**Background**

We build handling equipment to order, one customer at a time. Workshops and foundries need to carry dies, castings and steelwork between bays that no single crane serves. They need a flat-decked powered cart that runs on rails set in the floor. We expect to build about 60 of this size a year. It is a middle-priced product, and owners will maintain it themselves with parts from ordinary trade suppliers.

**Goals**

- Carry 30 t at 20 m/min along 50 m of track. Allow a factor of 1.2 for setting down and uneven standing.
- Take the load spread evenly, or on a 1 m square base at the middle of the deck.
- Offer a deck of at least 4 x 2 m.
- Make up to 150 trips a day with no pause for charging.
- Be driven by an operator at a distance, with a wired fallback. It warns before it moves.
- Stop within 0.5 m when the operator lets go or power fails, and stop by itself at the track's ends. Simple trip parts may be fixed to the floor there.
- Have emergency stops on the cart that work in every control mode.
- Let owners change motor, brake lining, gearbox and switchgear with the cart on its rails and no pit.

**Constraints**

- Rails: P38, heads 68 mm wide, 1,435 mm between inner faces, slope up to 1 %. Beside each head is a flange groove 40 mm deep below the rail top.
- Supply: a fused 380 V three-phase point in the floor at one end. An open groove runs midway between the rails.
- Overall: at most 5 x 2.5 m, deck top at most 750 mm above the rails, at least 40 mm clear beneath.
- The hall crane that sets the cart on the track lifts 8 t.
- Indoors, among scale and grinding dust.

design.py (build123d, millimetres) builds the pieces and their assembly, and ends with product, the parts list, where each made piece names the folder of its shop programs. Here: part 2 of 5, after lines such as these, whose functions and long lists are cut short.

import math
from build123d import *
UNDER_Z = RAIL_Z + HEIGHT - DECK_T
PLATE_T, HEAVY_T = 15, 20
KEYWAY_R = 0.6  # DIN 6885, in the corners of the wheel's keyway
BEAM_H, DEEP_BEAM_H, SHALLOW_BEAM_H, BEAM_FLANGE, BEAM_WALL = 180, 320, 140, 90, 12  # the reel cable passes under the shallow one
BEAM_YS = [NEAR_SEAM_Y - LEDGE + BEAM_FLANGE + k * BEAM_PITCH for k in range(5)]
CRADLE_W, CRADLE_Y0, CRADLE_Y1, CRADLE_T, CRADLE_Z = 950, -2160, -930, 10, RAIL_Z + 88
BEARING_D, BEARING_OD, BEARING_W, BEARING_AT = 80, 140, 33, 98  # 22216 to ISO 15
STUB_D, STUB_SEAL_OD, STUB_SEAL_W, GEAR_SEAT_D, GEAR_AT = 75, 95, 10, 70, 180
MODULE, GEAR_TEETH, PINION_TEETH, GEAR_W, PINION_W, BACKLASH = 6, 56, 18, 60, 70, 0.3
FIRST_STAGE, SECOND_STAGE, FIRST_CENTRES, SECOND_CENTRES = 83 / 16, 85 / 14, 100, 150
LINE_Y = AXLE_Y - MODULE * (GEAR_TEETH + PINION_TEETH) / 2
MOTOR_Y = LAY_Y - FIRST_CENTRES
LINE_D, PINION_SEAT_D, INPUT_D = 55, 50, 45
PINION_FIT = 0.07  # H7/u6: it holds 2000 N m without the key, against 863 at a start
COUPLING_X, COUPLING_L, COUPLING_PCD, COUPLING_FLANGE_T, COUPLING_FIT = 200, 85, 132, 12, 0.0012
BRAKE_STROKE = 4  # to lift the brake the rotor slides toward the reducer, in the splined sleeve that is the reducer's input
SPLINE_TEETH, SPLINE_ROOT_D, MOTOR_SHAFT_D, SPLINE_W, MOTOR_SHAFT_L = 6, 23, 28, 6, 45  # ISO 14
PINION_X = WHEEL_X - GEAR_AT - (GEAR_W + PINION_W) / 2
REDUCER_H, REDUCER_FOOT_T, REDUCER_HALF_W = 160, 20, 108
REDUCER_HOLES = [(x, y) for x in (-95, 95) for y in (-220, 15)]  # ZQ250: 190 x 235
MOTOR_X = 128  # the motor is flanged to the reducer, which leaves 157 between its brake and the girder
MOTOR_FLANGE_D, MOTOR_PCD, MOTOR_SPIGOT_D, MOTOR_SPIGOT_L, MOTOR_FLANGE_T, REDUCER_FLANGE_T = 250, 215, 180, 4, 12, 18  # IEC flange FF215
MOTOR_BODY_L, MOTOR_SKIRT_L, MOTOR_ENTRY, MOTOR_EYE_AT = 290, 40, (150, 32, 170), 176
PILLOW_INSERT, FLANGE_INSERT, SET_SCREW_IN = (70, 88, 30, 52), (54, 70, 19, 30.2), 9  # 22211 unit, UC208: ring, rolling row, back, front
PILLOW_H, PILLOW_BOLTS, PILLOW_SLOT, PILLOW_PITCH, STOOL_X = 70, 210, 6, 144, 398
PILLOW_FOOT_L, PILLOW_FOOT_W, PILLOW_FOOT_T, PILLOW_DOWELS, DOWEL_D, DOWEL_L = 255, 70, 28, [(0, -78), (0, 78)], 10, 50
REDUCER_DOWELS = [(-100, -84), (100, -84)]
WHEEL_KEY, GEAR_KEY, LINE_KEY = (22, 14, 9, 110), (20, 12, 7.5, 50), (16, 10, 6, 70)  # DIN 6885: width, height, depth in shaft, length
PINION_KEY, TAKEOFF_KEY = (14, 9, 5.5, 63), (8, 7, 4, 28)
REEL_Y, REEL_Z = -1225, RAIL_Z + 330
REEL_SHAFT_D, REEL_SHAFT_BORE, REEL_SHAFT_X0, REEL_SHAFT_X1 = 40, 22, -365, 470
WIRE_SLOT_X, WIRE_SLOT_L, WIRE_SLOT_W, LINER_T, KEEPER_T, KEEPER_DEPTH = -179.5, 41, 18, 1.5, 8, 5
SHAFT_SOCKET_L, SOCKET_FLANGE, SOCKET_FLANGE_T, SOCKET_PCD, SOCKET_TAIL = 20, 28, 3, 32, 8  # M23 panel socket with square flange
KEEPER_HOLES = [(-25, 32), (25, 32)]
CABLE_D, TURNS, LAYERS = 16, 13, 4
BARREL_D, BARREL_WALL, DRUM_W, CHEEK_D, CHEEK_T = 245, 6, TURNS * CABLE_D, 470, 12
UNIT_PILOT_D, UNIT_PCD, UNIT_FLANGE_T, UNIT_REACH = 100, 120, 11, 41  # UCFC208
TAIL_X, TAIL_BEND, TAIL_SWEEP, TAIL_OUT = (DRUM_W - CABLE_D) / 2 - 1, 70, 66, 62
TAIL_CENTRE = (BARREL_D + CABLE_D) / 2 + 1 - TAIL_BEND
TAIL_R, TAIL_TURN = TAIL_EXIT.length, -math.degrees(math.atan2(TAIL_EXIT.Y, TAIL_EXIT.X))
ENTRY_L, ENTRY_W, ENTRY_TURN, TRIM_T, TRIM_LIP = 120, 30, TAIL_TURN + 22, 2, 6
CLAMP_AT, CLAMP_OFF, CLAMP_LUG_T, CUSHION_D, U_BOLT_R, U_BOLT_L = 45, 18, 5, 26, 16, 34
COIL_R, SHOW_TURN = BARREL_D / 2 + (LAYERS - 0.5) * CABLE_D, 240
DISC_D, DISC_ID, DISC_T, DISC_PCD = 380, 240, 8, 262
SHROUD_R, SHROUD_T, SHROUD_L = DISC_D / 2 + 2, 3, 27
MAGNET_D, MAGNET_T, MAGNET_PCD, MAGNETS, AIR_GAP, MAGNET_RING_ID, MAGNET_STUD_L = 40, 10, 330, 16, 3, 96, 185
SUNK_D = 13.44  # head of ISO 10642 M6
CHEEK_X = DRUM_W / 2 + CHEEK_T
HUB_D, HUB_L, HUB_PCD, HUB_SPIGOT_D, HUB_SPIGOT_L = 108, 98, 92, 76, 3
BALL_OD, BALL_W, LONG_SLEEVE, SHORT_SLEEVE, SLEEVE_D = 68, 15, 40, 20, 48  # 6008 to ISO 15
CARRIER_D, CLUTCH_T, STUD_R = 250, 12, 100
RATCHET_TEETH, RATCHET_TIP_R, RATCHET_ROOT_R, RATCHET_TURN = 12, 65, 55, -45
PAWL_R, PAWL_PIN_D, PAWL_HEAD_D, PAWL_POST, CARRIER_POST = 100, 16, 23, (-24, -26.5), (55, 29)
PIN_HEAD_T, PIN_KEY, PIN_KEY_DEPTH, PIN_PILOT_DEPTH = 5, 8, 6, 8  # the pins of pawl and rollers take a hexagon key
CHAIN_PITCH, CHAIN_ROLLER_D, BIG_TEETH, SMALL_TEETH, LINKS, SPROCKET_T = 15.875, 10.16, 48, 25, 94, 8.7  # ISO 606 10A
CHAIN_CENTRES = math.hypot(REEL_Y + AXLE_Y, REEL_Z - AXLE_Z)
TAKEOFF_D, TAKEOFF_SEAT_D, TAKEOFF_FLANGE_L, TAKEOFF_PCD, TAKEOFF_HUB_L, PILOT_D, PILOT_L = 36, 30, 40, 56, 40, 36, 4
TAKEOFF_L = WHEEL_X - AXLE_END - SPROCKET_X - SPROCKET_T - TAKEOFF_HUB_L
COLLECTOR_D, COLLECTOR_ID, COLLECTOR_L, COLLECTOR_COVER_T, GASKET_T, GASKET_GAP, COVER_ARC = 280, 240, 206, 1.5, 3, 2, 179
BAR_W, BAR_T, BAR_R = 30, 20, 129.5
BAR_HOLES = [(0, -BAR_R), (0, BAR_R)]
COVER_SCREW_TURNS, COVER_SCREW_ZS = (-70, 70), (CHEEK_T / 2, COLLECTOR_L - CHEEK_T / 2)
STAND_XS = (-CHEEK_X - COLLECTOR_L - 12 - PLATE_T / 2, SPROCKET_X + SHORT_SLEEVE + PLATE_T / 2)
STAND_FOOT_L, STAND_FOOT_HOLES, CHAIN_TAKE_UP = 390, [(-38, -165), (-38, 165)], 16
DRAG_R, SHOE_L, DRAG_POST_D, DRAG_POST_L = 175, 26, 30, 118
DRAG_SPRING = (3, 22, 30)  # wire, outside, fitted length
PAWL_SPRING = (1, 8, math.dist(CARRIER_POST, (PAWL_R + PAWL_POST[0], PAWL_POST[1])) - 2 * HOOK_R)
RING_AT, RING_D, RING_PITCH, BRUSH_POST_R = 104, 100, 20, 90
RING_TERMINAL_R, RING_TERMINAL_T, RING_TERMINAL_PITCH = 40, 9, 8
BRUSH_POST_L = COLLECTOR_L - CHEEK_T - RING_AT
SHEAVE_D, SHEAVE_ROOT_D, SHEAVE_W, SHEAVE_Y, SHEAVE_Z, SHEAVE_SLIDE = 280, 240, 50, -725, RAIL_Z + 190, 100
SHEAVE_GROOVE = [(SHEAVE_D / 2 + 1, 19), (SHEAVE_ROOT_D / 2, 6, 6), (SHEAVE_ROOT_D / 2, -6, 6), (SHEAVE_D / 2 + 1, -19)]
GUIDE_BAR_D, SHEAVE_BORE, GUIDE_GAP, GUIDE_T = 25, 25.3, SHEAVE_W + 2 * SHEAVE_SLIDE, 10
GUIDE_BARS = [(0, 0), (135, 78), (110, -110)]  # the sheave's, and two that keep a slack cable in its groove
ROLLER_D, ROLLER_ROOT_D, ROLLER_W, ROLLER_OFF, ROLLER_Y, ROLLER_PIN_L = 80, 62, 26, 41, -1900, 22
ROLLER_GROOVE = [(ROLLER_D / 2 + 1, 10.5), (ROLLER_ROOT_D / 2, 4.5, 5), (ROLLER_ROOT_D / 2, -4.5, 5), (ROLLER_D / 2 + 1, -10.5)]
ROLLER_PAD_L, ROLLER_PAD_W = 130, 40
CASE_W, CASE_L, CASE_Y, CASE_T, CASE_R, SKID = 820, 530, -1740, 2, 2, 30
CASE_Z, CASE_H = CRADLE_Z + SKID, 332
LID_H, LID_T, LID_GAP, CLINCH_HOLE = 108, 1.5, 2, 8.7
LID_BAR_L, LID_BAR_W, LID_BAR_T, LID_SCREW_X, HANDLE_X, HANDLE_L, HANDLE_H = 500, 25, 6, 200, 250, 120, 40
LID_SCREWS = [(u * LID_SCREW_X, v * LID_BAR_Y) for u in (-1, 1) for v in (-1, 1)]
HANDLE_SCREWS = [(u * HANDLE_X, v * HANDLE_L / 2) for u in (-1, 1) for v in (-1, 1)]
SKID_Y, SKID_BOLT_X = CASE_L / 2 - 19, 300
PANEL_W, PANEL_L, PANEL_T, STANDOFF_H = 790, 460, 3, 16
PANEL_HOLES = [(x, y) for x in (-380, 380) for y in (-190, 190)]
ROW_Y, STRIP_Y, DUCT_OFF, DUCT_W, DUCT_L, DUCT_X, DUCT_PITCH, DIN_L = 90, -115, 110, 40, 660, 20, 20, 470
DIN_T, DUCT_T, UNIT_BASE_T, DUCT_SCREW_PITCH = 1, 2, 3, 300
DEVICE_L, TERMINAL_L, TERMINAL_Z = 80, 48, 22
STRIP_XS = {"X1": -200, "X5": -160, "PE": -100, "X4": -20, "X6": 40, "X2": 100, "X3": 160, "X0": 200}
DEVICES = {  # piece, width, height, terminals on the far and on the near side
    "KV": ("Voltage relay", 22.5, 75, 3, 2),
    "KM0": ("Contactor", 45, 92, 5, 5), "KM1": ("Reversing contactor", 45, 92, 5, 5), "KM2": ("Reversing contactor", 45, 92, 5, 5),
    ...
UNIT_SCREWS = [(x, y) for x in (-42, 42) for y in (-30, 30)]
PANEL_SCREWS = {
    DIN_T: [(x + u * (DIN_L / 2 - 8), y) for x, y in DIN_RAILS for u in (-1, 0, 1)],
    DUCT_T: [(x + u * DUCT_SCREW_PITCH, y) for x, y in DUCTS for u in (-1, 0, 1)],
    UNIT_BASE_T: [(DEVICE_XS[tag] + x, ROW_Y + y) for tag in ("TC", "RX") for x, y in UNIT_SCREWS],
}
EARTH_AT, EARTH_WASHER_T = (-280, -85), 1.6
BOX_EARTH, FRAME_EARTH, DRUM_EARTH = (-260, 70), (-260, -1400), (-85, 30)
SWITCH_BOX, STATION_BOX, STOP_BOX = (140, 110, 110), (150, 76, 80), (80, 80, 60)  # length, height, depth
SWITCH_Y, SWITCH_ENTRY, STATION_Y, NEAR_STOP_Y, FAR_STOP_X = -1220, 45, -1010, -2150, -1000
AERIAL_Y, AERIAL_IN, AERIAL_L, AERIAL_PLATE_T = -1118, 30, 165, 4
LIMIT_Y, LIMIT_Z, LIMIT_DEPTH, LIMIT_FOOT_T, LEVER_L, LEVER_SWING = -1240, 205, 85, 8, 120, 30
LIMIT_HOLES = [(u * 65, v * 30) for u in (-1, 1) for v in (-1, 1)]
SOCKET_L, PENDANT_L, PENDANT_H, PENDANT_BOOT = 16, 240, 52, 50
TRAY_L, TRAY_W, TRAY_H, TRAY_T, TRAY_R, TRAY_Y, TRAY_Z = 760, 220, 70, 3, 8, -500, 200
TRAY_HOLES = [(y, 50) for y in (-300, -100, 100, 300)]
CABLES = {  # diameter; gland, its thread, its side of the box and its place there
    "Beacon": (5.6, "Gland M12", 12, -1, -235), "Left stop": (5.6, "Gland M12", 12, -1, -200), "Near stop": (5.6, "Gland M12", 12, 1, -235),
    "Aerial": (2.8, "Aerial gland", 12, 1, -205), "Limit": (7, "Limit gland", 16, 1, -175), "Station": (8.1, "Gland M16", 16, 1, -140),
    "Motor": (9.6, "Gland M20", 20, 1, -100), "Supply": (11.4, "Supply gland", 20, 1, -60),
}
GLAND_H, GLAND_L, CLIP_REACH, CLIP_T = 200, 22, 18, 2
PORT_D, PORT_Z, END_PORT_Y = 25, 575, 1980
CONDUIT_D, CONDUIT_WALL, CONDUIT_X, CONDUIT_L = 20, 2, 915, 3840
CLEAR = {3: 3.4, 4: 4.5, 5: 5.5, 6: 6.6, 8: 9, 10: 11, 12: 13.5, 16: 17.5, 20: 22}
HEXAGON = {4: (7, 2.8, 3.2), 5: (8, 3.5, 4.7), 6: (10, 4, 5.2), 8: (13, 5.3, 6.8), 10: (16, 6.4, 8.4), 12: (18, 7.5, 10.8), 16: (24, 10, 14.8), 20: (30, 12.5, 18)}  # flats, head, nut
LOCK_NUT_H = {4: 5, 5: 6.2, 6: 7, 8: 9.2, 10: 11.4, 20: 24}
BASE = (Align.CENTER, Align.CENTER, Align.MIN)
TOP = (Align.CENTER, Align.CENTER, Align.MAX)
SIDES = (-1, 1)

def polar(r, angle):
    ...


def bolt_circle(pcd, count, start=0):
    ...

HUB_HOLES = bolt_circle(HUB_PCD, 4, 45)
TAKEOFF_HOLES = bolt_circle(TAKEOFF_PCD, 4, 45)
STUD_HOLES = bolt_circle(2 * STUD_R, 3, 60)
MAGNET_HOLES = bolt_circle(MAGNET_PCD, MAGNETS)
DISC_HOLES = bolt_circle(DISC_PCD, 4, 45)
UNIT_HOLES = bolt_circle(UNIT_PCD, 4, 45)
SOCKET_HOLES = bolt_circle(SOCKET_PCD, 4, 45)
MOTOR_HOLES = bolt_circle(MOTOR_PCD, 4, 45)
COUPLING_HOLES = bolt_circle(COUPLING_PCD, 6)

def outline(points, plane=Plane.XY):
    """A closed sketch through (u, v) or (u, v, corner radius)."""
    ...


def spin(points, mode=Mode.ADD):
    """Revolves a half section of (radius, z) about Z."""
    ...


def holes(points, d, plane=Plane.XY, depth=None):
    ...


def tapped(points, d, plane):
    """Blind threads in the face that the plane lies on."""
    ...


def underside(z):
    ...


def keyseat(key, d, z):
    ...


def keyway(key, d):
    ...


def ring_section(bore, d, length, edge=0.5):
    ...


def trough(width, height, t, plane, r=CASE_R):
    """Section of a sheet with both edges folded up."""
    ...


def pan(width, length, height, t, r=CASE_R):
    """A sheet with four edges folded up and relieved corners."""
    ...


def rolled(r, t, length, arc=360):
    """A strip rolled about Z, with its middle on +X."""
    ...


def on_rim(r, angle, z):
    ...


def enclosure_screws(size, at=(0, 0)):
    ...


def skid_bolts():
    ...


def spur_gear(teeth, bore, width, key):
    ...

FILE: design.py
def make_axle_gear():
    return spur_gear(GEAR_TEETH, GEAR_SEAT_D, GEAR_W, GEAR_KEY)


def make_pinion():
    return spur_gear(PINION_TEETH, PINION_SEAT_D, PINION_W, PINION_KEY)


def pinion_shaft_section():
    r, seat, shoulder = LINE_D / 2, (PINION_SEAT_D + PINION_FIT) / 2, PINION_X - COUPLING_X
    end = shoulder + PINION_W - 1
    return [(0, 1), (r - 1, 1), (r, 2), (r, shoulder), (seat, shoulder), (seat, end - 2), (seat - 1, end), (0, end)]


def make_pinion_shaft():
    shoulder = PINION_X - COUPLING_X
    with BuildPart() as shaft:
        spin(pinion_shaft_section())
        keyseat(LINE_KEY, LINE_D, COUPLING_L / 2)
        keyseat(PINION_KEY, PINION_SEAT_D, shoulder + PINION_W / 2)
        tapped([(0, 0)], 16, Plane.XY.offset(shoulder + PINION_W - 1))
    return shaft.part


# Chain take-off and pawl clutch


def takeoff_shaft_section():
    pilot, flange, r, seat, end = PILOT_D / 2 - 0.08, STUB_D / 2, TAKEOFF_D / 2, TAKEOFF_SEAT_D / 2 - 0.015, TAKEOFF_L + TAKEOFF_HUB_L
    return [(0, -PILOT_L), (pilot - 0.5, -PILOT_L), (pilot, 0.5 - PILOT_L), (pilot, 0), (flange - 1, 0), (flange, 3), (flange, TAKEOFF_FLANGE_L - 1), (flange - 1, TAKEOFF_FLANGE_L),
            (r, TAKEOFF_FLANGE_L, 2), (r, TAKEOFF_L), (seat, TAKEOFF_L), (seat, end - 1), (seat - 1, end), (0, end)]


def make_takeoff_shaft():
    with BuildPart() as shaft:
        spin(takeoff_shaft_section())
        holes(TAKEOFF_HOLES, CLEAR[8])
        keyseat(TAKEOFF_KEY, TAKEOFF_SEAT_D, TAKEOFF_L + TAKEOFF_HUB_L / 2)
        tapped([(0, 0)], 12, Plane.XY.offset(TAKEOFF_L + TAKEOFF_HUB_L))
    return shaft.part


def takeoff_hub_section():
    bore, r, spigot, end = TAKEOFF_SEAT_D / 2, HUB_D / 2, HUB_SPIGOT_D / 2 - 0.15, TAKEOFF_HUB_L + HUB_SPIGOT_L
    return [(bore + 1, 0), (27, 0), (28, 1), (28, TAKEOFF_HUB_L - CLUTCH_T, 3), (r, TAKEOFF_HUB_L - CLUTCH_T), (r, TAKEOFF_HUB_L), (spigot, TAKEOFF_HUB_L), (spigot, end - 0.5), (spigot - 0.5, end),
            (bore + 0.5, end), (bore, end - 0.5), (bore, 1)]


def make_takeoff_hub():
    with BuildPart() as hub:
        spin(takeoff_hub_section())
        keyway(TAKEOFF_KEY, TAKEOFF_SEAT_D)
        holes(HUB_HOLES, 6)
    return hub.part


def pitch_radius(teeth):
    return CHAIN_PITCH / (2 * math.sin(math.pi / teeth))


def sprocket(teeth):
    """A stock plate wheel with a roller seat on +X; each flank is an arc about the neighbouring roller."""
    seat, step, r = CHAIN_ROLLER_D / 2 + 0.2, 360 / teeth, pitch_radius(teeth)
    rollers = [Vector(polar(r, k * step)) for k in range(-1, teeth + 1)]
    with BuildPart() as wheel:
        with BuildSketch():
            with BuildLine():
                for last, this, following in zip(rollers, rollers[1:], rollers[2:]):
                    flank = (following - this).normalized() * (CHAIN_PITCH - seat)
                    rising = [following - flank.rotate(Axis.Z, a) for a in (0, 12, 24)]
                    falling = [this + flank.rotate(Axis.Z, -a) for a in (24, 12, 0)]
                    ThreePointArc(this + (last - this).normalized() * seat, this - this.normalized() * seat, rising[0])
                    ThreePointArc(*rising)
                    Line(rising[-1], falling[0])
                    ThreePointArc(*falling)
            make_face()
        extrude(amount=SPROCKET_T, dir=(0, 0, 1))
        spin([(0, -1), (r - 8, -1), (r + 7, 2), (r + 7, SPROCKET_T - 2), (r - 8, SPROCKET_T + 1), (0, SPROCKET_T + 1)], Mode.INTERSECT)
        Hole(HUB_SPIGOT_D / 2)
        holes(HUB_HOLES, CLEAR[6])
    return wheel.part


def make_takeoff_sprocket():
    return sprocket(BIG_TEETH)


def make_clutch_sprocket():
    return sprocket(SMALL_TEETH)


def reel_hub_section():
    r, spigot, seat, web = HUB_D / 2, HUB_SPIGOT_D / 2 - 0.15, BALL_OD / 2 - 0.015, BALL_OD / 2 - 3
    outside = [(spigot - 0.5, -HUB_SPIGOT_L), (spigot, 0.5 - HUB_SPIGOT_L), (spigot, 0), (r - 0.5, 0), (r, 0.5)]
    inside = [(web, BALL_W), (seat, BALL_W), (seat, 0.5 - HUB_SPIGOT_L), (seat + 0.5, -HUB_SPIGOT_L)]
    return outside + [(u, HUB_L - z) for u, z in reversed(inside + outside)] + inside


def make_reel_hub():
    with BuildPart() as hub:
        spin(reel_hub_section())
        for face in (underside(0), Plane.XY.offset(HUB_L)):
            tapped(HUB_HOLES, 6, face)
    return hub.part


def make_ratchet_wheel():
    teeth = [polar(r, RATCHET_TURN + k * 360 / RATCHET_TEETH) for k in range(RATCHET_TEETH) for r in (RATCHET_TIP_R, RATCHET_ROOT_R)]
    with BuildPart() as wheel:
        extrude(outline(teeth), CLUTCH_T)
        Hole(HUB_SPIGOT_D / 2)
        holes(HUB_HOLES, CLEAR[6])
    return wheel.part


def make_pawl():
    nose = [(x - PAWL_R, y) for x, y in (polar(RATCHET_ROOT_R + 0.1, RATCHET_TURN + 1), polar(RATCHET_TIP_R + 2, RATCHET_TURN + 1))]
    with BuildPart() as pawl:
        extrude(outline([*nose, (-17, -36, 10), (11, -7), (-8, 10), (-30, -18, 20)]), CLUTCH_T)
        Cylinder(15, CLUTCH_T, align=BASE)
        Hole(PAWL_PIN_D / 2)
        holes([PAWL_POST], 4)
    return pawl.part


def headed_pin_section(length):
    """Its shoulder is drawn against a plate, so that what turns on it stays free."""
    r, head, top = PAWL_PIN_D / 2 - 0.08, PAWL_HEAD_D / 2, length + PIN_HEAD_T
    return [(0, -26), (4, -26), (5, -25), (5, 0), (r, 0), (r, length), (head, length), (head, top - 0.5), (head - 0.5, top), (0, top)]


def headed_pin(section):
    top = section[-1][1]
    with BuildPart() as pin:
        spin(section)
        spin([(0, top), (PIN_KEY / 2 + 0.05, top), (PIN_KEY / 2 + 0.05, top - PIN_PILOT_DEPTH), (0, top - PIN_PILOT_DEPTH - 0.3 * PIN_KEY)], Mode.SUBTRACT)
        hex_socket(PIN_KEY + 0.05, PIN_KEY_DEPTH, top)
    return pin.part


def pawl_pin_section():
    return headed_pin_section(LONG_SLEEVE - CLUTCH_T + 0.3)


def make_pawl_pin():
    return headed_pin(pawl_pin_section())


def pawl_sleeve_section():
    return ring_section(PAWL_PIN_D + 0.6, PAWL_HEAD_D, LONG_SLEEVE - 2 * CLUTCH_T - 0.2)


def make_pawl_sleeve():
    with BuildPart() as sleeve:
        spin(pawl_sleeve_section())
    return sleeve.part


def make_magnet_carrier():
    with BuildPart() as carrier:
        Cylinder(CARRIER_D / 2, CLUTCH_T, align=BASE)
        Hole(HUB_SPIGOT_D / 2)
        holes(HUB_HOLES, CLEAR[6])
        holes(STUD_HOLES, CLEAR[12])
        holes([(PAWL_R, 0)], 10.2)
        holes([CARRIER_POST], 4)
    return carrier.part


def make_magnet_ring():
    with BuildPart() as ring:
        Cylinder(DISC_D / 2, CLUTCH_T, align=BASE)
        Hole(MAGNET_RING_ID / 2)
        holes(STUD_HOLES, 12)
        holes(MAGNET_HOLES, 6)
    return ring.part


def make_induction_disc():
    with BuildPart() as disc:
        Cylinder(DISC_D / 2, DISC_T, align=BASE)
        Hole(DISC_ID / 2)
        holes(DISC_HOLES, CLEAR[6])
    return disc.part


# Reel


def entry_slot(grow=0, mode=Mode.SUBTRACT, turn=0):
    with BuildSketch(on_rim(BARREL_D / 4, turn, TAIL_X)) as slot:
        SlotOverall(ENTRY_L + 2 * grow, ENTRY_W + 2 * grow, rotation=90)
    extrude(slot.sketch, BARREL_D / 2, mode=mode)


def make_drum_barrel():
    with BuildPart() as barrel:
        Cylinder(BARREL_D / 2, DRUM_W)
        Hole(BARREL_D / 2 - BARREL_WALL)
        entry_slot()
    return barrel.part


def unit_seat():
    Hole(UNIT_PILOT_D / 2 + 0.2)
    holes(UNIT_HOLES, 12)


def make_drive_cheek():
    with BuildPart() as cheek:
        Cylinder(CHEEK_D / 2, CHEEK_T, align=BASE)
        unit_seat()
        holes(DISC_HOLES, 6)
    return cheek.part


def make_magnet_shroud():
    """With the magnet ring it keeps scale and grinding dust out of the gap."""
    with BuildPart() as shroud:
        rolled(SHROUD_R, SHROUD_T, SHROUD_L)
    return shroud.part


def make_collector_cheek():
    with BuildPart() as cheek:
        Cylinder(CHEEK_D / 2, CHEEK_T, align=BASE)
        unit_seat()
        holes([(TAIL_R, 0)], 25)
        holes([DRUM_EARTH], 6)
    return cheek.part


def cover_seats(r=COLLECTOR_D / 2, z=CHEEK_T / 2):
    return [on_rim(r, half + turn, z) for half in (0, 180) for turn in COVER_SCREW_TURNS]


def collector_disc(bore):
    Cylinder(COLLECTOR_D / 2, CHEEK_T, align=BASE)
    Hole(bore / 2)
    for seat in cover_seats():
        tapped([(0, 0)], 6, seat)


def make_collector_rim():
    with BuildPart() as rim:
        collector_disc(COLLECTOR_ID)
    return rim.part


def make_collector_end():
    with BuildPart() as end:
        collector_disc(REEL_SHAFT_D + 4)
        holes([*BAR_HOLES, (0, BRUSH_POST_R)], CLEAR[10])
    return end.part


def make_collector_bar():
    with BuildPart() as bar:
        Box(BAR_W, BAR_T, COLLECTOR_L - 2 * CHEEK_T, align=TOP)
        tapped([(0, 0)], 10, Plane.XY)
    return bar.part


def cover_holes():
    for turn in COVER_SCREW_TURNS:
        holes([(z, 0) for z in COVER_SCREW_ZS], CLEAR[6], on_rim(COLLECTOR_D / 2, turn, 0), 2 * GASKET_T)


def make_collector_cover():
    with BuildPart() as shell:
        rolled(COLLECTOR_D / 2 + GASKET_GAP, COLLECTOR_COVER_T, COLLECTOR_L, COVER_ARC)
        cover_holes()
    return shell.part


def make_clamp_lug():
    """It stands on the cheek beside the gland; a U-bolt holds the cable's tail against it in a rubber cushion."""
    half = [(U_BOLT_R, -CLAMP_AT), (U_BOLT_R, -25), (U_BOLT_R + 9, -15), (U_BOLT_R + 9, 12, 5)]
    with BuildPart() as lug:
        extrude(outline(half + [(-u, v, *r) for u, v, *r in reversed(half)]), CLAMP_LUG_T)
        holes([(side * U_BOLT_R, 0) for side in SIDES], CLEAR[6])
    return lug.part


def make_reel_shaft():
    with BuildPart() as shaft:
        with Locations((0, 0, REEL_SHAFT_X0)):
            Cylinder(REEL_SHAFT_D / 2 - 0.01, REEL_SHAFT_X1 - REEL_SHAFT_X0, align=BASE)
        chamfer(shaft.edges().filter_by(GeomType.CIRCLE), 0.3)
        Hole(REEL_SHAFT_BORE / 2)
        tapped(SOCKET_HOLES, 3, Plane.XY.offset(REEL_SHAFT_X1))
        keyseat((WIRE_SLOT_W, REEL_SHAFT_D / 2, REEL_SHAFT_D / 2 - 5, WIRE_SLOT_L), REEL_SHAFT_D, WIRE_SLOT_X)
        with Locations((REEL_SHAFT_D / 2, 0, STAND_XS[0] - (PLATE_T + KEEPER_T) / 2)):
            Box(2 * KEEPER_DEPTH, REEL_SHAFT_D, KEEPER_T + 0.4, mode=Mode.SUBTRACT)
    return shaft.part


def sleeve_section(length):
    return ring_section(REEL_SHAFT_D + 0.3, SLEEVE_D, length)


def make_long_sleeve():
    with BuildPart() as sleeve:
        spin(sleeve_section(LONG_SLEEVE))
    return sleeve.part


def make_short_sleeve():
    with BuildPart() as sleeve:
        spin(sleeve_section(SHORT_SLEEVE))
    return sleeve.part


def make_hub_sleeve():
    with BuildPart() as sleeve:
        spin(sleeve_section(HUB_L - 2 * BALL_W))
    return sleeve.part


def make_reel_stand():
    foot = CRADLE_Z + PLATE_T - REEL_Z
    with BuildPart() as stand:
        extrude(outline([(-100, foot), (100, foot), (45, 52, 15), (-45, 52, 15)]), PLATE_T / 2, both=True)
        Hole(REEL_SHAFT_D / 2 + 0.15)
        holes(KEEPER_HOLES, 8)
    return stand.part


def make_stand_foot():
    with BuildPart() as foot:
        with BuildSketch():
            with Locations((-22, 0)):
                RectangleRounded(72, STAND_FOOT_L, 5)
            with Locations(*STAND_FOOT_HOLES):  # the reel slides here to tension the chain
                SlotCenterToCenter(CHAIN_TAKE_UP, CLEAR[10] + 1, rotation=90, mode=Mode.SUBTRACT)
        extrude(amount=PLATE_T)
    return foot.part


def make_keeper_plate():
    with BuildPart() as keeper:  # axle holder after DIN 15058
        with BuildSketch():
            with Locations((0, REEL_SHAFT_D / 2 - KEEPER_DEPTH + 0.1)):
                RectangleRounded(80, 32, 3, align=(Align.CENTER, Align.MIN))
        extrude(amount=KEEPER_T)
        holes(KEEPER_HOLES, CLEAR[8])
    return keeper.part


def make_drag_post():
    with BuildPart() as post:
        Cylinder(DRAG_POST_D / 2, DRAG_POST_L, align=TOP)
        tapped([(0, 0)], 12, Plane.XY)
    return post.part


def drag_shoe_section():
    return [(0, 0), (19, 0), (20, 1), (20, SHOE_L - 1), (19, SHOE_L), (0, SHOE_L)]


def make_drag_shoe():
    with BuildPart() as shoe:
        spin(drag_shoe_section())
        holes([(0, 0)], 12.5, Plane.XY.offset(SHOE_L), SHOE_L - 10)
    return shoe.part


def make_guide_cheek():
    """It is welded round the lower corner of the second cross beam."""
    face, under = BEAM_YS[1] - BEAM_FLANGE - SHEAVE_Y, UNDER_Z - DEEP_BEAM_H - SHEAVE_Z
    corners = [(-45, 0, 30), (110, -148, 20), (face + 80, 10, 40), (face + 80, under), (face, under), (face, under + 100), (face - 35, under + 100)]
    with BuildPart() as cheek:
        extrude(outline(corners), GUIDE_T / 2, both=True)
        holes(GUIDE_BARS, CLEAR[12])
    return cheek.part


def make_guide_bar():
    with BuildPart() as bar:
        Cylinder(GUIDE_BAR_D / 2, GUIDE_GAP)
        for face in (underside(-GUIDE_GAP / 2), Plane.XY.offset(GUIDE_GAP / 2)):
            tapped([(0, 0)], 12, face)
    return bar.part


def sheave_section():
    return [(r, z - SHEAVE_W / 2) for r, z in ring_section(SHEAVE_BORE, SHEAVE_D, SHEAVE_W, 1)]


def make_guide_sheave():
    with BuildPart() as sheave:
        spin(sheave_section())
        spin(SHEAVE_GROOVE, Mode.SUBTRACT)
    return sheave.part


def roller_section():
    """Counterbored from below for its pin's head."""
    r, bore, recess, half = ROLLER_D / 2, PAWL_PIN_D / 2 + 0.1, PAWL_HEAD_D / 2 + 1, ROLLER_W / 2
    floor = half + 0.5 - ROLLER_PIN_L
    return [(recess + 0.5, -half), (r - 0.5, -half), (r, 0.5 - half), (r, half - 0.5), (r - 0.5, half), (bore + 0.5, half), (bore, half - 0.5), (bore, floor), (recess, floor), (recess, 0.5 - half)]


def make_guide_roller():
    with BuildPart() as roller:
        spin(roller_section())
        spin(ROLLER_GROOVE, Mode.SUBTRACT)
    return roller.part


def roller_pin_section():
    return headed_pin_section(ROLLER_PIN_L)


def make_roller_pin():
    return headed_pin(roller_pin_section())


def make_roller_pad():
    """It is welded on the cradle floor, so that the rollers' pins are screwed in and out from below alone."""
    with BuildPart() as pad:
        Box(ROLLER_PAD_L, ROLLER_PAD_W, PLATE_T, align=BASE)
        holes([(side * ROLLER_OFF, 0) for side in SIDES], 10)
    return pad.part


# Control box


def make_box_skid():
    with BuildPart() as skid:
        Box(CASE_W, SKID + 10, SKID, align=BASE)
        holes([(side * SKID_BOLT_X, 0) for side in SIDES], CLEAR[10])
    return skid.part


def make_box_shell():
    back = Plane.XZ.offset(-CASE_L / 2)
    with BuildPart() as shell:
        extrude(trough(CASE_L, CASE_H, CASE_T, Plane.YZ), CASE_W / 2 - CASE_T, both=True)
        holes(skid_bolts(), CLEAR[10], depth=2 * CASE_T)
        holes(PANEL_HOLES, CLINCH_HOLE, depth=2 * CASE_T)
        holes([BOX_EARTH], CLEAR[6], back, 2 * CASE_T)
    return shell.part


def box_side(hand):
    half = CASE_L / 2
    with BuildPart() as side:
        extrude(outline([(-half, CASE_H), (-half, 0, CASE_R + CASE_T), (half, 0, CASE_R + CASE_T), (half, CASE_H)]), CASE_T / 2, both=True)
        for _, _, d, wall, y in CABLES.values():
            if wall == hand:
                holes([(y, GLAND_H)], d + 0.5)
    return side.part


def make_box_left_side():
    return box_side(-1)


def make_box_right_side():
    return box_side(1)


def make_box_lid():
    over = 2 * (LID_GAP + LID_T)
    with BuildPart() as lid:
        pan(CASE_W + over, CASE_L + over, LID_H, LID_T)
        holes(LID_SCREWS + HANDLE_SCREWS, CLEAR[6] + 0.4)
    return lid.part


def make_lid_bar():
    """It stiffens the wall's edge and takes the lid's screws"""
    with BuildPart() as bar:
        Box(LID_BAR_L, LID_BAR_W, LID_BAR_T, align=TOP)
        holes([(side * LID_SCREW_X, 0) for side in SIDES], 6)
    return bar.part


def make_mounting_panel():
    with BuildPart() as panel:
        with BuildSketch():
            RectangleRounded(PANEL_W, PANEL_L, 5)
        extrude(amount=-PANEL_T)
        holes(PANEL_HOLES, CLEAR[6])
        holes([p for row in PANEL_SCREWS.values() for p in row], 5)
        holes([EARTH_AT], 6)
    return panel.part

def make_pendant_tray():
    with BuildPart() as tray:
        pan(TRAY_W, TRAY_L, TRAY_H, TRAY_T, TRAY_R)
        holes(TRAY_HOLES, CLEAR[6], Plane.YZ.offset(-TRAY_W / 2), 2 * TRAY_T)
    return tray.part


# Springs


def coil_spring(wire, outer, length):
    with BuildPart() as spring:
        Cylinder(outer / 2, length, align=BASE)
        Hole(outer / 2 - wire)
    return spring.part


def make_drag_spring():
    return coil_spring(*DRAG_SPRING)


def make_pawl_spring():
    return coil_spring(*PAWL_SPRING)


# Standard parts


def hexagon(flats, height, z=0):
    corner = flats / math.sqrt(3)
    bevel = 0.8 * (corner - flats / 2)
    with BuildPart() as head:
        extrude(outline(bolt_circle(2 * corner, 6)), height)
        spin([(0, 0), (flats / 2 - 0.05, 0), (corner + 0.05, bevel), (corner + 0.05, height - bevel), (flats / 2 - 0.05, height), (0, height)], Mode.INTERSECT)
    add(Pos(0, 0, z) * head.part)


def shank(d, length):
    spin([(0, 0), (d / 2, 0), (d / 2, 0.6 - length), (d / 2 - 0.6, -length), (0, -length)])


def hex_socket(flats, depth, z):
    extrude(outline(bolt_circle(2 * flats / math.sqrt(3), 6), Plane.XY.offset(z)), -depth, mode=Mode.SUBTRACT)


def stepped(steps, bore=0):
    """Half section of a round part from its (diameter, from, to)."""
    return [(bore / 2, steps[0][1]), *[(d / 2, z) for d, *ends in steps for z in ends], (bore / 2, steps[-1][2])]


def make_bolt(d, length):
    with BuildPart() as bolt:
        shank(d, length)
        hexagon(*HEXAGON[d][:2])
    return bolt.part


def make_nut(d):
    with BuildPart() as nut:
        hexagon(HEXAGON[d][0], HEXAGON[d][2])
        Hole(d / 2)
    return nut.part


def make_lock_nut(d):
    flats, _, height = HEXAGON[d]
    with BuildPart() as nut:
        hexagon(flats, height)
        with Locations((0, 0, height)):
            Cone(0.47 * flats, 0.4 * flats, LOCK_NUT_H[d] - height, align=BASE)
        Hole(d / 2)
    return nut.part


def make_washer(bore, d, t):
    with BuildPart() as washer:
        Cylinder(d / 2, t, align=BASE)
        Hole(bore / 2)
    return washer.part


def make_cap_screw(d, length, head, key):
    with BuildPart() as screw:
        shank(d, length)
        Cylinder(head / 2, d, align=BASE)
        hex_socket(key, 0.55 * d, d)
    return screw.part


def make_set_screw(d, length):
    with BuildPart() as screw:
        shank(d, length)
        hex_socket(d / 2, 0.39 * length, 0)
    return screw.part


def make_pan_screw(d, length, head, height):
    with BuildPart() as screw:
        shank(d, length)
        spin([(0, 0), (head / 2, 0), (head / 2, height, height / 2), (0, height)])
        with Locations(Pos(0, 0, height), Pos(0, 0, height) * Rot(0, 0, 90)):
            Box(d, 0.8, height, mode=Mode.SUBTRACT)
    return screw.part


def make_sunk_screw(d, length):
    with BuildPart() as screw:
        shank(d, length)
        Cone(d / 2, SUNK_D / 2, (SUNK_D - d) / 2, align=TOP)
        hex_socket(4, 2.5, 0)
    return screw.part


def make_stud(d, length):
    with BuildPart() as stud:
        shank(d, length)
    return stud.part


def make_dowel(d, length):
    with BuildPart() as pin:
        Cylinder(d / 2, length, align=BASE)
        chamfer(pin.edges().filter_by(GeomType.CIRCLE), 1)
    return pin.part


def make_lid_handle():
    half = HANDLE_L / 2
    with BuildPart() as handle:
        with BuildLine(Plane.YZ) as bow:
            FilletPolyline((-half, 0), (-half, HANDLE_H), (half, HANDLE_H), (half, 0), radius=15)
        with BuildSketch():
            with Locations((0, -half)):
                Circle(6)
        sweep(path=bow.line)
        tapped([(0, -half), (0, half)], 6, underside(0))
    return handle.part


def make_key(key):
    width, height, _, length = key
    with BuildPart() as bar:
        with BuildSketch():
            SlotOverall(length, width)
        extrude(amount=height)
        chamfer(bar.edges().group_by(Axis.Z)[-1], KEYWAY_R if width > 18 else 0.4)
    return bar.part


def make_grease_nipple():
    with BuildPart() as nipple:
        spin([(0, -5), (3, -5), (3, 3), (2.2, 5), (3.25, 7.5, 2), (2, 10), (0, 10)])
        hexagon(7, 3)
    return nipple.part


def make_u_bolt():
    with BuildPart() as bolt:
        with BuildSketch():
            with Locations((U_BOLT_R, 0)):
                Circle(3)
        revolve(axis=Axis.Y, revolution_arc=180)
        with Locations((U_BOLT_R, 0), (-U_BOLT_R, 0)):
            Cylinder(3, U_BOLT_L, align=BASE)
    return bolt.part


def make_cable_cushion():
    """The U-bolt lies between its two lips."""
    with BuildPart() as cushion:
        for d, start, end in ((CUSHION_D + 4, -10, -3), (CUSHION_D, -3, 3), (CUSHION_D + 4, 3, 10)):
            with BuildSketch(Plane.XZ.offset(start)):
                Circle(d / 2)
                Rectangle(d, CLAMP_OFF, align=(Align.CENTER, Align.MIN))
                Circle(CABLE_D / 2, mode=Mode.SUBTRACT)
            extrude(amount=end - start)
    return cushion.part


def make_v_ring():
    """Drawn free: it is stretched 3 % onto the shaft, and the collector's end bends its lip back by 1."""
    r = REEL_SHAFT_D / 2 - 0.6
    with BuildPart() as ring:
        spin([(r, 2.5), (r + 3.5, -1), (r + 6, -1), (r + 2.5, 3), (r + 5.5, 3), (r + 5.5, 7), (r, 7)])
    return ring.part


def make_lip_seal(bore, d, width):
    a, b = bore / 2, d / 2
    with BuildPart() as seal:
        spin([(b, 0), (b, width), (a + 1, width), (a, 3), (a, 2), (a + 3, 2), (a + 3, width - 3), (b - 3, width - 3), (b - 3, 0)])
    return seal.part


def make_roller_inner():
    with BuildPart() as ring:
        spin(ring_section(BEARING_D, 96, BEARING_W, 1))
        for side in SIDES:
            with Locations(*[(x, y, BEARING_W / 2 + side * 7) for x, y in bolt_circle(109.6, 18, side * 5)]):
                Cylinder(7.17, 12)
    return ring.part


def make_roller_outer():
    half = BEARING_W / 2
    with BuildPart() as ring:
        spin(ring_section(121, BEARING_OD, BEARING_W, 1))
        spin(stepped([(124, half - 13.1, half + 13.1)]), Mode.SUBTRACT)
    return ring.part


def make_ball_inner():
    with BuildPart() as ring:
        spin(stepped([(49, 0, 4), (61, 4, BALL_W - 4), (49, BALL_W - 4, BALL_W)], REEL_SHAFT_D))
    return ring.part


def make_ball_outer():
    with BuildPart() as ring:
        spin(ring_section(50, BALL_OD, BALL_W))
        spin(stepped([(61.06, 3.95, BALL_W - 3.95)]), Mode.SUBTRACT)
    return ring.part


def insert_ring(bore, ring, balls, back, front):
    """The inner ring of an insert bearing, with a set screw's thread in its long end."""
    with BuildPart() as inner:
        spin(stepped([(ring, -back, -6), (balls, -6, 6), (ring, 6, front)], bore))
        holes([(0, front - SET_SCREW_IN)], 8, Plane.YZ.offset(ring / 2), ring / 4)
    return inner.part


def insert_race(ring, balls):
    spin(stepped([(ring + 1, -40, -6.05), (balls + 0.06, -6.05, 6.05), (ring + 1, 6.05, 40)]), Mode.SUBTRACT)


def make_pillow_insert():
    return insert_ring(LINE_D, *PILLOW_INSERT)


def make_pillow_block():
    foot, sole = PILLOW_FOOT_T - PILLOW_H, Plane.YZ.offset(-PILLOW_H)
    with BuildPart() as block:
        spin([(0, -34), (62, -34, 10), (62, 34, 10), (0, 34)])
        with BuildSketch(sole):
            RectangleRounded(PILLOW_FOOT_L, PILLOW_FOOT_W, 10)
            with Locations(*[(side * PILLOW_BOLTS / 2, 0) for side in SIDES]):
                SlotCenterToCenter(PILLOW_SLOT, 18, mode=Mode.SUBTRACT)
        extrude(amount=PILLOW_FOOT_T)
        extrude(outline([(foot, -66), (0, -58), (0, 58), (foot, 66)]), 22, both=True)
        with Locations(Plane.YZ.offset(60)):
            Cylinder(3.5, 12, align=BASE)
        insert_race(*PILLOW_INSERT[:2])
        holes([(-y, x) for x, y in PILLOW_DOWELS], DOWEL_D, sole)
    return block.part


def make_flange_insert():
    return insert_ring(REEL_SHAFT_D, *FLANGE_INSERT)


def make_flange_unit():
    face = FLANGE_INSERT[3] - UNIT_REACH
    with BuildPart() as unit:
        spin(stepped([(UNIT_PILOT_D, face - 10, face), (145, face, face + UNIT_FLANGE_T), (92, face + UNIT_FLANGE_T, face + 26)]))
        insert_race(*FLANGE_INSERT[:2])
        holes(UNIT_HOLES, 14)
    return unit.part


def make_line_coupling():
    """Hub and toothed sleeve of a gear coupling."""
    sleeve = 0.7 * COUPLING_L
    with BuildPart() as half:
        spin(stepped([(COUPLING_PCD + 20, 0, COUPLING_FLANGE_T), (COUPLING_PCD - 26, COUPLING_FLANGE_T, sleeve), (LINE_D + 24, sleeve, COUPLING_L)], LINE_D * (1 - COUPLING_FIT)))
        keyway(LINE_KEY, LINE_D)
        holes(COUPLING_HOLES, 8.2)
    return half.part


def chain_joints():
    """Pin centres, with the take-off sprocket at the origin and the clutch sprocket on +X."""
    big, small = pitch_radius(BIG_TEETH), pitch_radius(SMALL_TEETH)
    leave = math.degrees(math.acos((big - small) / CHAIN_CENTRES))
    on_big, on_small, far = (180 - leave) * BIG_TEETH / 360, leave * SMALL_TEETH / 360, Vector(CHAIN_CENTRES, 0)
    start, end, half, pins = Vector(polar(big, leave)), far + Vector(polar(small, leave)), LINKS // 2, []
    for k in range(half + 1):
        if k < on_big:
            pins.append(Vector(polar(big, 180 - k * 360 / BIG_TEETH)))
        elif half - k < on_small:
            pins.append(far + Vector(polar(small, (half - k) * 360 / SMALL_TEETH)))
        else:
            pins.append(start + (end - start) * ((k - on_big) / (half - on_big - on_small)))
    return [(p.X, p.Y) for p in pins] + [(p.X, -p.Y) for p in pins[-2:0:-1]]


def make_chain():
    pins = chain_joints()
    links = [Location(((x + u) / 2, (y + v) / 2, 0), math.degrees(math.atan2(v - y, u - x))) for (x, y), (u, v) in zip(pins, pins[1:] + pins[:1])]
    with BuildPart() as chain:
        with BuildSketch(Plane.XY.offset(4.7), Plane.XY.offset(-8.8)):
            with Locations(*links):
                Rectangle(CHAIN_PITCH, 10)
            with Locations(*pins):
                Circle(7.3)
        extrude(amount=4.1)
        with Locations(*pins):
            Cylinder(CHAIN_ROLLER_D / 2, 9.4)
            Cylinder(2.54, 20.6)
    return chain.part


# Reducer and conical-rotor brake motor
# Size 250: centres 100 + 150, shaft height 160, feet 190 x 235, motor flange FF215, output ends 55 x 85


def spline_outline(z, play=0):
    with BuildSketch() as spline:
        with PolarLocations(0, SPLINE_TEETH):
            Rectangle(MOTOR_SHAFT_D, SPLINE_W + play, align=(Align.MIN, Align.CENTER))
        Circle((MOTOR_SHAFT_D + play) / 2, mode=Mode.INTERSECT)
        Circle((SPLINE_ROOT_D + play) / 2)
    return Pos(0, 0, z) * spline.sketch


def make_reducer_case():
    shafts = [(0, 130, 60), (-SECOND_CENTRES, 96, 30), (-SECOND_CENTRES - FIRST_CENTRES, 90, 35)]  # y, boss, journal
    flange = Plane((MOTOR_X, MOTOR_Y - LINE_Y, 0), (0, 1, 0), (1, 0, 0))
    with BuildPart() as case:
        extrude(outline([(135, -REDUCER_H), (152, -60, 120), (152, 170, 150), (-170, 128, 150), (-305, 40, 60), (-305, -REDUCER_H)], Plane.YZ), 70, both=True)
        with Locations((0, -78, 0)):
            Box(166, 500, 28)
        with Locations((0, -102, -REDUCER_H)):
            Box(230, 320, REDUCER_FOOT_T, align=BASE)
        for y, boss, _ in shafts:
            with Locations(Plane.YZ.location * Pos(y, 0)):
                Cylinder(boss / 2, 2 * REDUCER_HALF_W - 10)
                with PolarLocations(boss / 2 - 9, 4, 45):
                    Cylinder(6.5, 2 * REDUCER_HALF_W)
        with Locations(flange):
            Cylinder(MOTOR_FLANGE_D / 2, REDUCER_FLANGE_T, align=TOP)
            Cylinder(52, MOTOR_X - 65, align=TOP)
        with Locations((0, -60, 135), Plane.XZ.offset(300).location * Pos(0, -120)):  # breather and drain plug
            Cylinder(11, 26, align=BASE)
        extrude(outline([(125, -140), (140, -60, 110), (140, 157, 138), (-166, 116, 138), (-293, 33, 50), (-293, -140)], Plane.YZ), 60, both=True, mode=Mode.SUBTRACT)
        for y, _, journal in shafts:
            holes([(y, 0)], journal + 0.06, Plane.YZ, 92 if y == -SECOND_CENTRES else None)
        holes([(0, 0)], INPUT_D + 0.06, flange, MOTOR_X)
        holes([(0, 0)], MOTOR_SPIGOT_D + 0.06, flange, MOTOR_SPIGOT_L + 1)
        holes(MOTOR_HOLES, 12, flange, REDUCER_FLANGE_T)
        for points, d in ((REDUCER_HOLES, CLEAR[16]), (REDUCER_DOWELS, DOWEL_D)):
            holes(points, d, Plane.XY.offset(REDUCER_FOOT_T - REDUCER_H), REDUCER_FOOT_T)
    return case.part


def wheel_and_pinion(centres, ratio):
    pinion = 2 * centres / (1 + ratio)
    return pinion * ratio - 1, pinion


def make_reducer_output():
    wheel, _ = wheel_and_pinion(SECOND_CENTRES, SECOND_STAGE)
    end, neck = COUPLING_X - 1, COUPLING_X - COUPLING_L
    with BuildPart() as shaft:
        spin(stepped([(LINE_D, -end, -neck), (60, -neck, -59.9), (80, -59.9, -55), (wheel, -55, 5), (80, 5, 59.9), (60, 59.9, neck), (LINE_D, neck, end)]))
        for side in SIDES:
            keyseat(LINE_KEY, LINE_D, side * (COUPLING_X - COUPLING_L / 2))
    return shaft.part


def make_reducer_layshaft():
    (wheel, _), (_, pinion) = wheel_and_pinion(FIRST_CENTRES, FIRST_STAGE), wheel_and_pinion(SECOND_CENTRES, SECOND_STAGE)
    with BuildPart() as shaft:
        spin(stepped([(30, -90, -59.9), (pinion, -59.9, 12), (wheel, 12, 52), (40, 52, 59.9), (30, 59.9, 90)]))
    return shaft.part


def make_reducer_input():
    _, pinion = wheel_and_pinion(FIRST_CENTRES, FIRST_STAGE)
    with BuildPart() as shaft:
        spin(stepped([(35, -100, -59.9), (42, -59.9, 8), (pinion, 8, 56), (52, 56, 59.9), (INPUT_D, 59.9, MOTOR_X - MOTOR_SPIGOT_L - 2)]))
        extrude(spline_outline(MOTOR_X, 0.06), -MOTOR_SHAFT_L - 2 * BRAKE_STROKE, mode=Mode.SUBTRACT)
    return shaft.part


def make_motor_stator():
    skirt, flange = MOTOR_BODY_L + MOTOR_SKIRT_L, stepped([(MOTOR_SPIGOT_D, -MOTOR_SPIGOT_L, 0), (MOTOR_FLANGE_D, 0, MOTOR_FLANGE_T)])
    with BuildPart() as stator:
        spin([*flange[:-1], (75, MOTOR_FLANGE_T), (75, 40), (96, 50, 5), (96, skirt), (89, skirt), (89, MOTOR_BODY_L), (0, MOTOR_BODY_L)])
        chamfer(stator.edges().filter_by(GeomType.CIRCLE).sort_by(Axis.Z)[0], 1)
        with Locations(*[Rot(0, 0, side * a) * Pos(102, 0, 170) for side in SIDES for a in range(36, 97, 12)]):
            Box(20, 4, 210)
        with Locations((90, 0, MOTOR_ENTRY[2] - 65)):  # terminal box and its gland
            Box(75, 100, 90, align=(Align.MIN, Align.CENTER, Align.CENTER))
        with Locations(MOTOR_ENTRY):
            Cylinder(13, 20, align=TOP)
        with Locations((110, 0, MOTOR_EYE_AT)):  # lifting eye
            Torus(16, 4)
        spin([(0, -MOTOR_SPIGOT_L), (15.03, -MOTOR_SPIGOT_L), (15.03, 30), (60, 30), (80, 70), (50, 70), (66, 220), (80, 220), (80, 260), (15.03, 260), (15.03, MOTOR_BODY_L), (0, MOTOR_BODY_L)], Mode.SUBTRACT)
        holes(MOTOR_HOLES, 14.5, Plane.XY.offset(MOTOR_FLANGE_T), MOTOR_FLANGE_T)
    return stator.part


def make_motor_rotor():
    """Shaft, conical core, brake spring and lined brake wheel, as they stand with the brake on."""
    end = MOTOR_BODY_L + 15
    with BuildPart() as rotor:
        spin([(0, 0), (15, 0), (15, 30 + BRAKE_STROKE), (26, 30 + BRAKE_STROKE), (26, 70), (49.4, 70), (65.4, 220), (20, 220), (20, 259.9), (15, 259.9),
              (15, end), (86, end), (86, end + 25), (76, end + 50), (0, end + 50)])
        extrude(spline_outline(0), -MOTOR_SHAFT_L)
    return rotor.part


def make_brake_hood():
    """Drawn back by 25 it clears the brake wheel, and lifts out."""
    with BuildPart() as hood:
        spin([(86.5, 0), (96, 0), (96, 50, 15), (0, 50), (0, 44), (76.5, 44), (76.5, 25)])
        holes(bolt_circle(110, 12) + bolt_circle(60, 6), 10, Plane.XY.offset(50), 8)
    return hood.part


# Bought parts of the reel


def make_disc_magnet():
    with BuildPart() as magnet:
        Cylinder(MAGNET_D / 2, MAGNET_T, align=BASE)
        with Locations((0, 0, MAGNET_T)):
            CounterSinkHole(CLEAR[6] / 2, SUNK_D / 2, counter_sink_angle=90)
    return magnet.part


def ring_places():
    return [(k + 0.5) * RING_PITCH + 3 for k in range(4)]


def make_slip_rings():
    with BuildPart() as stack:
        spin(stepped([(60, -18, 0), (RING_D + 16, 0, 4 * RING_PITCH + 6)], REEL_SHAFT_D))
        for z in ring_places():
            spin(stepped([(2 * RING_D, z - 6, z + 6)], RING_D), Mode.SUBTRACT)
        holes([(0, -SET_SCREW_IN)], 8, Plane.YZ.offset(-30), 15)
        with Locations((RING_TERMINAL_R, 0)):  # screw terminals, worked from above
            Box(18, 4 * RING_TERMINAL_PITCH, RING_TERMINAL_T, align=TOP)
        holes([(y, -RING_TERMINAL_T / 2) for y in spaced(4 * RING_TERMINAL_PITCH, 4)], 5, Plane.YZ.offset(RING_TERMINAL_R + 9), 4)
    return stack.part


def make_brush_gear():
    with BuildPart() as gear:
        with Locations((0, BRUSH_POST_R, 0)):
            Cylinder(10, BRUSH_POST_L, align=BASE)
        for z in ring_places():
            extrude(outline([(-6, 45), (6, 45), (6, 60), (12, 60), (12, BRUSH_POST_R), (-12, BRUSH_POST_R), (-12, 60), (-6, 60)], Plane.XY.offset(z)), 5, both=True)
        Hole(RING_D / 2 + 0.02)
        tapped([(0, BRUSH_POST_R)], 10, Plane.XY.offset(BRUSH_POST_L))
    return gear.part


def make_edge_trim():
    outside, inside = BARREL_D, BARREL_D - 2 * BARREL_WALL
    barrel = make_drum_barrel()
    with BuildPart() as trim:
        spin(stepped([(outside + 2 * TRIM_T, -DRUM_W / 2, DRUM_W / 2)], inside - 2 * TRIM_T))
        entry_slot(TRIM_LIP, Mode.INTERSECT)
        entry_slot(-2 * TRIM_T)
        add(barrel, mode=Mode.SUBTRACT)
    return trim.part


def make_cover_gasket():
    """Foam tape round the inside of a half cover, drawn at its free thickness."""
    r = COLLECTOR_D / 2 + GASKET_GAP - GASKET_T
    with BuildPart() as window:
        rolled(r - 1, GASKET_T + 2, COLLECTOR_L - 2 * CHEEK_T, COVER_ARC - 10)
    with BuildPart() as gasket:
        rolled(r, GASKET_T, COLLECTOR_L, COVER_ARC)
        add(Pos(0, 0, CHEEK_T) * window.part, mode=Mode.SUBTRACT)
        cover_holes()
    return gasket.part


def make_reel_cable():
    r, frame = CABLE_D / 2, Plane.XY.offset(TAIL_X).rotated((0, 0, TAIL_TURN))
    start, middle, turned = (frame.from_local_coords(Vector(TAIL_CENTRE, 0) + Vector(polar(TAIL_BEND, a))) for a in (0, TAIL_SWEEP / 2, TAIL_SWEEP))
    with BuildPart() as over_trim:
        Cylinder(BARREL_D / 2 + TRIM_T, DRUM_W)
        entry_slot(TRIM_LIP + 1, Mode.INTERSECT, ENTRY_TURN)
    with BuildLine() as tail:
        entry = ThreePointArc(start, middle, turned)
        bend = TangentArc(turned, (TAIL_R, 0, TAIL_X - TAIL_BEND), tangent=entry % 1)
        Line(bend @ 1, (TAIL_R, 0, -CHEEK_X - TAIL_OUT))
    with BuildPart() as cable:
        with BuildSketch(Plane.XZ):
            with Locations((BARREL_D / 2, 0)):
                Rectangle((LAYERS - 1) * CABLE_D + 1, DRUM_W, align=(Align.MIN, Align.CENTER))
            with Locations(*[(COIL_R, -(k + 1) * CABLE_D) for k in range(TURNS // 2)]):
                Circle(r - 0.1)
        revolve(axis=Axis.Z)
        add(over_trim.part, mode=Mode.SUBTRACT)
        with BuildSketch(Plane(start, z_dir=entry % 0)):
            Circle(r)
        sweep(path=tail.line)
    return cable.part


# Switchgear


def make_din_rail():
    half = [(13.5, 0), (13.5, 6.5), (17.5, 6.5), (17.5, 7.5), (12.5, 7.5), (12.5, 1)]  # EN 60715, 35 x 7.5
    with BuildPart() as rail:
        extrude(outline(half + [(-u, v) for u, v in reversed(half)], Plane.YZ), DIN_L / 2, both=True)
        holes([(k * (DIN_L / 2 - 8), 0) for k in (-1, 0, 1)], CLEAR[5])
    return rail.part


def spaced(width, count):
    return [(k + 0.5) * width / count - width / 2 for k in range(count)]


def make_rail_device(tag):
    """A breaker, contactor, relay or terminal block that snaps on the rail, with a screw over each terminal."""
    _, width, height, upper, lower = DEVICES[tag]
    half = (TERMINAL_L if tag in STRIP_XS else DEVICE_L) / 2
    side = [(17.55, 7.5), (17.55, 6.45), (17, 6.45), (18.5, 4), (half, 4), (half, 0.7 * height), (half - 16, 0.7 * height), (half - 18, height)]
    with BuildPart() as device:
        extrude(outline(side + [(-u, v) for u, v in reversed(side)], Plane.YZ), width / 2, both=True)
        holes([(x, y) for count, y in ((upper, half - 8), (lower, 8 - half)) for x in spaced(width, count)], 5, Plane.XY.offset(0.7 * height), 6)
        with Locations((0, 0, height)):
            Box(0.6 * width, 8, 5, align=BASE)
    return device.part


def unit_base():
    Box(100, DEVICE_L, UNIT_BASE_T, align=BASE)
    holes(UNIT_SCREWS, CLEAR[5])


def make_transformer():
    _, width, height, _, _ = DEVICES["TC"]
    with BuildPart() as transformer:
        unit_base()
        Box(84, 36, height, align=BASE)
        extrude(outline([(-width / 2, 12, 6), (width / 2, 12, 6), (width / 2, height - 12, 6), (-width / 2, height - 12, 6)], Plane.XZ), DEVICE_L / 2, both=True)
    return transformer.part


def make_receiver():
    _, width, height, _, _ = DEVICES["RX"]
    with BuildPart() as receiver:
        unit_base()
        extrude(outline([(-width / 2, 0), (width / 2, 0), (width / 2, height, 8), (-width / 2, height, 8)], Plane.XZ), DEVICE_L / 2, both=True)
    return receiver.part


def make_wire_duct():
    with BuildPart() as duct:
        Box(DUCT_L, DUCT_W, DUCT_W, align=BASE)
        with Locations((0, 0, DUCT_T)):
            Box(DUCT_L, DUCT_W - 3, DUCT_W, align=BASE, mode=Mode.SUBTRACT)
        with Locations(*[(x, 0, 10) for x in spaced(DUCT_L, DUCT_L // DUCT_PITCH)]):
            Box(14, DUCT_W, DUCT_W, align=BASE, mode=Mode.SUBTRACT)
        holes([(k * DUCT_SCREW_PITCH, 0) for k in (-1, 0, 1)], CLEAR[5])
    return duct.part


def make_duct_cover():
    with BuildPart() as lid:
        with Locations((0, 0, 1.5)):
            Box(DUCT_L, DUCT_W + 3, 7, align=TOP)
        Box(DUCT_L, DUCT_W, 7, align=TOP, mode=Mode.SUBTRACT)
    return lid.part


def make_gland(thread, bore):
    r = thread / 2 + 1.5
    with BuildPart() as gland:
        spin([(0, -8), (thread / 2, -8), (thread / 2, 6), (r, 6), (r, GLAND_L, 3), (0, GLAND_L)])
        hexagon(thread + 4, 4)
        hexagon(thread + 4, 8, 8)
        Hole(bore / 2 + 0.1)
    return gland.part


def box_gland(name):
    d, _, thread, *_ = CABLES[name]
    return make_gland(thread, d)


def make_gland_nut(thread):
    with BuildPart() as nut:
        hexagon(thread + 6, 5)
        Hole(thread / 2)
    return nut.part


def make_cable_clip(bore):
    """A lined P-clip; its screw hole is at the origin."""
    r = bore / 2 + CLIP_T
    with BuildPart() as clip:
        with BuildSketch(Plane.XZ):
            with Locations((-CLIP_REACH, 0)):
                Rectangle(CLIP_REACH + 8, CLIP_T, align=Align.MIN)
            with Locations((-CLIP_REACH, r)):
                Circle(r)
                Circle(bore / 2 + 0.1, mode=Mode.SUBTRACT)
        extrude(amount=7.5, both=True)
        Hole(CLEAR[6] / 2)
    return clip.part


def make_port_bush():
    with BuildPart() as bush:
        spin(stepped([(PORT_D, -HEAVY_T, 0), (PORT_D + 7, 0, 3)], 18))
    return bush.part


def make_conduit_gland():
    with BuildPart() as gland:
        spin(stepped([(CONDUIT_D - 2 * CONDUIT_WALL + 0.4, -12, 0), (CONDUIT_D, 0, 6)], CABLES["Left stop"][0] + 0.2))
    return gland.part


def make_shaft_socket():
    """It comes with its leads crimped in; they are drawn through the shaft, and the flange is screwed on without turning."""
    with BuildPart() as socket:
        with BuildSketch():
            RectangleRounded(SOCKET_FLANGE, SOCKET_FLANGE, 2.5)
        extrude(amount=SOCKET_FLANGE_T)
        spin(stepped([(REEL_SHAFT_BORE - 0.6, -SOCKET_TAIL, 0), (23, 0, SHAFT_SOCKET_L)]))
        holes(SOCKET_HOLES, CLEAR[3])
    return socket.part


def make_slot_grommet():
    """It lines the shaft's slot down into the bore, and keeps the leads off both edges."""
    top, bottom = REEL_SHAFT_D / 2, 5
    with BuildPart() as grommet:
        for grow, start, end, mode in ((0, bottom, top, Mode.ADD), (2 * LINER_T, top, top + LINER_T, Mode.ADD), (-2 * LINER_T, bottom, top + LINER_T, Mode.SUBTRACT)):
            with BuildSketch(Plane.YZ.offset(start)):
                SlotOverall(WIRE_SLOT_L + grow, WIRE_SLOT_W + grow, rotation=90)
            extrude(amount=end - start, mode=mode)
        Hole(REEL_SHAFT_BORE / 2 - 1)
    return grommet.part


def make_shaft_plug():
    with BuildPart() as plug:
        spin(stepped([(REEL_SHAFT_BORE + 0.08, -12, 0), (REEL_SHAFT_BORE + 6, 0, 2)]))
    return plug.part


def make_aerial():
    with BuildPart() as aerial:
        spin(stepped([(12, -12, 0), (20, 0, 20), (8, 20, AERIAL_L)]))
    return aerial.part


def enclosure(size, entries=(0,)):
    """A switch box that is screwed by its face behind a plate, with glands in its back."""
    length, height, depth = size
    with BuildSketch() as face:
        RectangleRounded(length, height, 6)
    extrude(face.sketch, -depth)
    with Locations(*[(x, 0, -depth) for x in entries]):
        Cylinder(11, GLAND_L, align=TOP)
    tapped(enclosure_screws(size), 6, Plane.XY)


def make_station():
    _, height, depth = STATION_BOX
    with BuildPart() as station:
        enclosure(STATION_BOX)
        with Locations(Plane.XZ.offset(height / 2).location * Pos(0, -depth / 2)):  # M23 socket
            Cylinder(13, SOCKET_L, align=BASE)
    return station.part


def make_stop_box():
    with BuildPart() as box:
        enclosure(STOP_BOX)
    return box.part


def make_left_stop_box():
    """The cable to the far corner goes on from a gland in its side."""
    length, _, depth = STOP_BOX
    with BuildPart() as box:
        enclosure(STOP_BOX)
        with Locations(Plane((-length / 2, 0, -depth / 2), (0, 1, 0), (-1, 0, 0)).location):
            Cylinder(11, GLAND_L, align=BASE)
    return box.part


def make_main_breaker():
    with BuildPart() as box:
        enclosure(SWITCH_BOX, (-SWITCH_ENTRY, SWITCH_ENTRY))
    return box.part


def make_breaker_handle():
    with BuildPart() as handle:
        Cylinder(23, 16, align=BASE)
        Box(10, 44, 34, align=BASE)
        holes([(-12, 25)], 8, Plane.YZ)  # for a padlock
    return handle.part


def make_limit_switch():
    with BuildPart() as switch:
        Box(150, 80, LIMIT_FOOT_T, align=BASE)
        with BuildSketch():
            RectangleRounded(106, 100, 10)
        extrude(amount=LIMIT_DEPTH)
        holes(LIMIT_HOLES, CLEAR[6])
        spin(stepped([(20.1, LIMIT_DEPTH - 30.05, LIMIT_DEPTH - 19.95), (12.06, LIMIT_DEPTH - 19.95, LIMIT_DEPTH)]), Mode.SUBTRACT)
    return switch.part


def make_limit_lever():
    """Shaft, arm and roller; the switch's own spring centres it."""
    with BuildPart() as lever:
        spin(stepped([(20, -30, -20), (12, -20, 4)]))
        with BuildSketch(Plane.XY.offset(4)):
            with Locations((0, -LEVER_L / 2)):
                SlotCenterToCenter(LEVER_L, 22, rotation=90)
        extrude(amount=8)
        with Locations((0, -LEVER_L, 12)):
            Cylinder(15, 20, align=BASE)
    return lever.part


def make_stop_button():
    with BuildPart() as button:
        spin([(0, 0), (14, 0), (14, 12), (9, 12), (9, 20), (20, 20), (20, 33, 9), (0, 33)])
    return button.part


def make_selector():
    with BuildPart() as knob:
        Cylinder(14, 12, align=BASE)
        Box(7, 26, 26, align=BASE)
    return knob.part


def make_pendant():
    with BuildPart() as pendant:
        Box(64, PENDANT_L, PENDANT_H, align=BASE)
        fillet(pendant.edges(), 8)
        with Locations(*[(0, y, PENDANT_H) for y in spaced(180, 4)]):
            Cylinder(14, 8, align=BASE)
        with Locations(Plane.XZ.offset(PENDANT_L / 2).location * Pos(0, PENDANT_H / 2)):
            Cone(14, 7, PENDANT_BOOT, align=BASE)
    return pendant.part
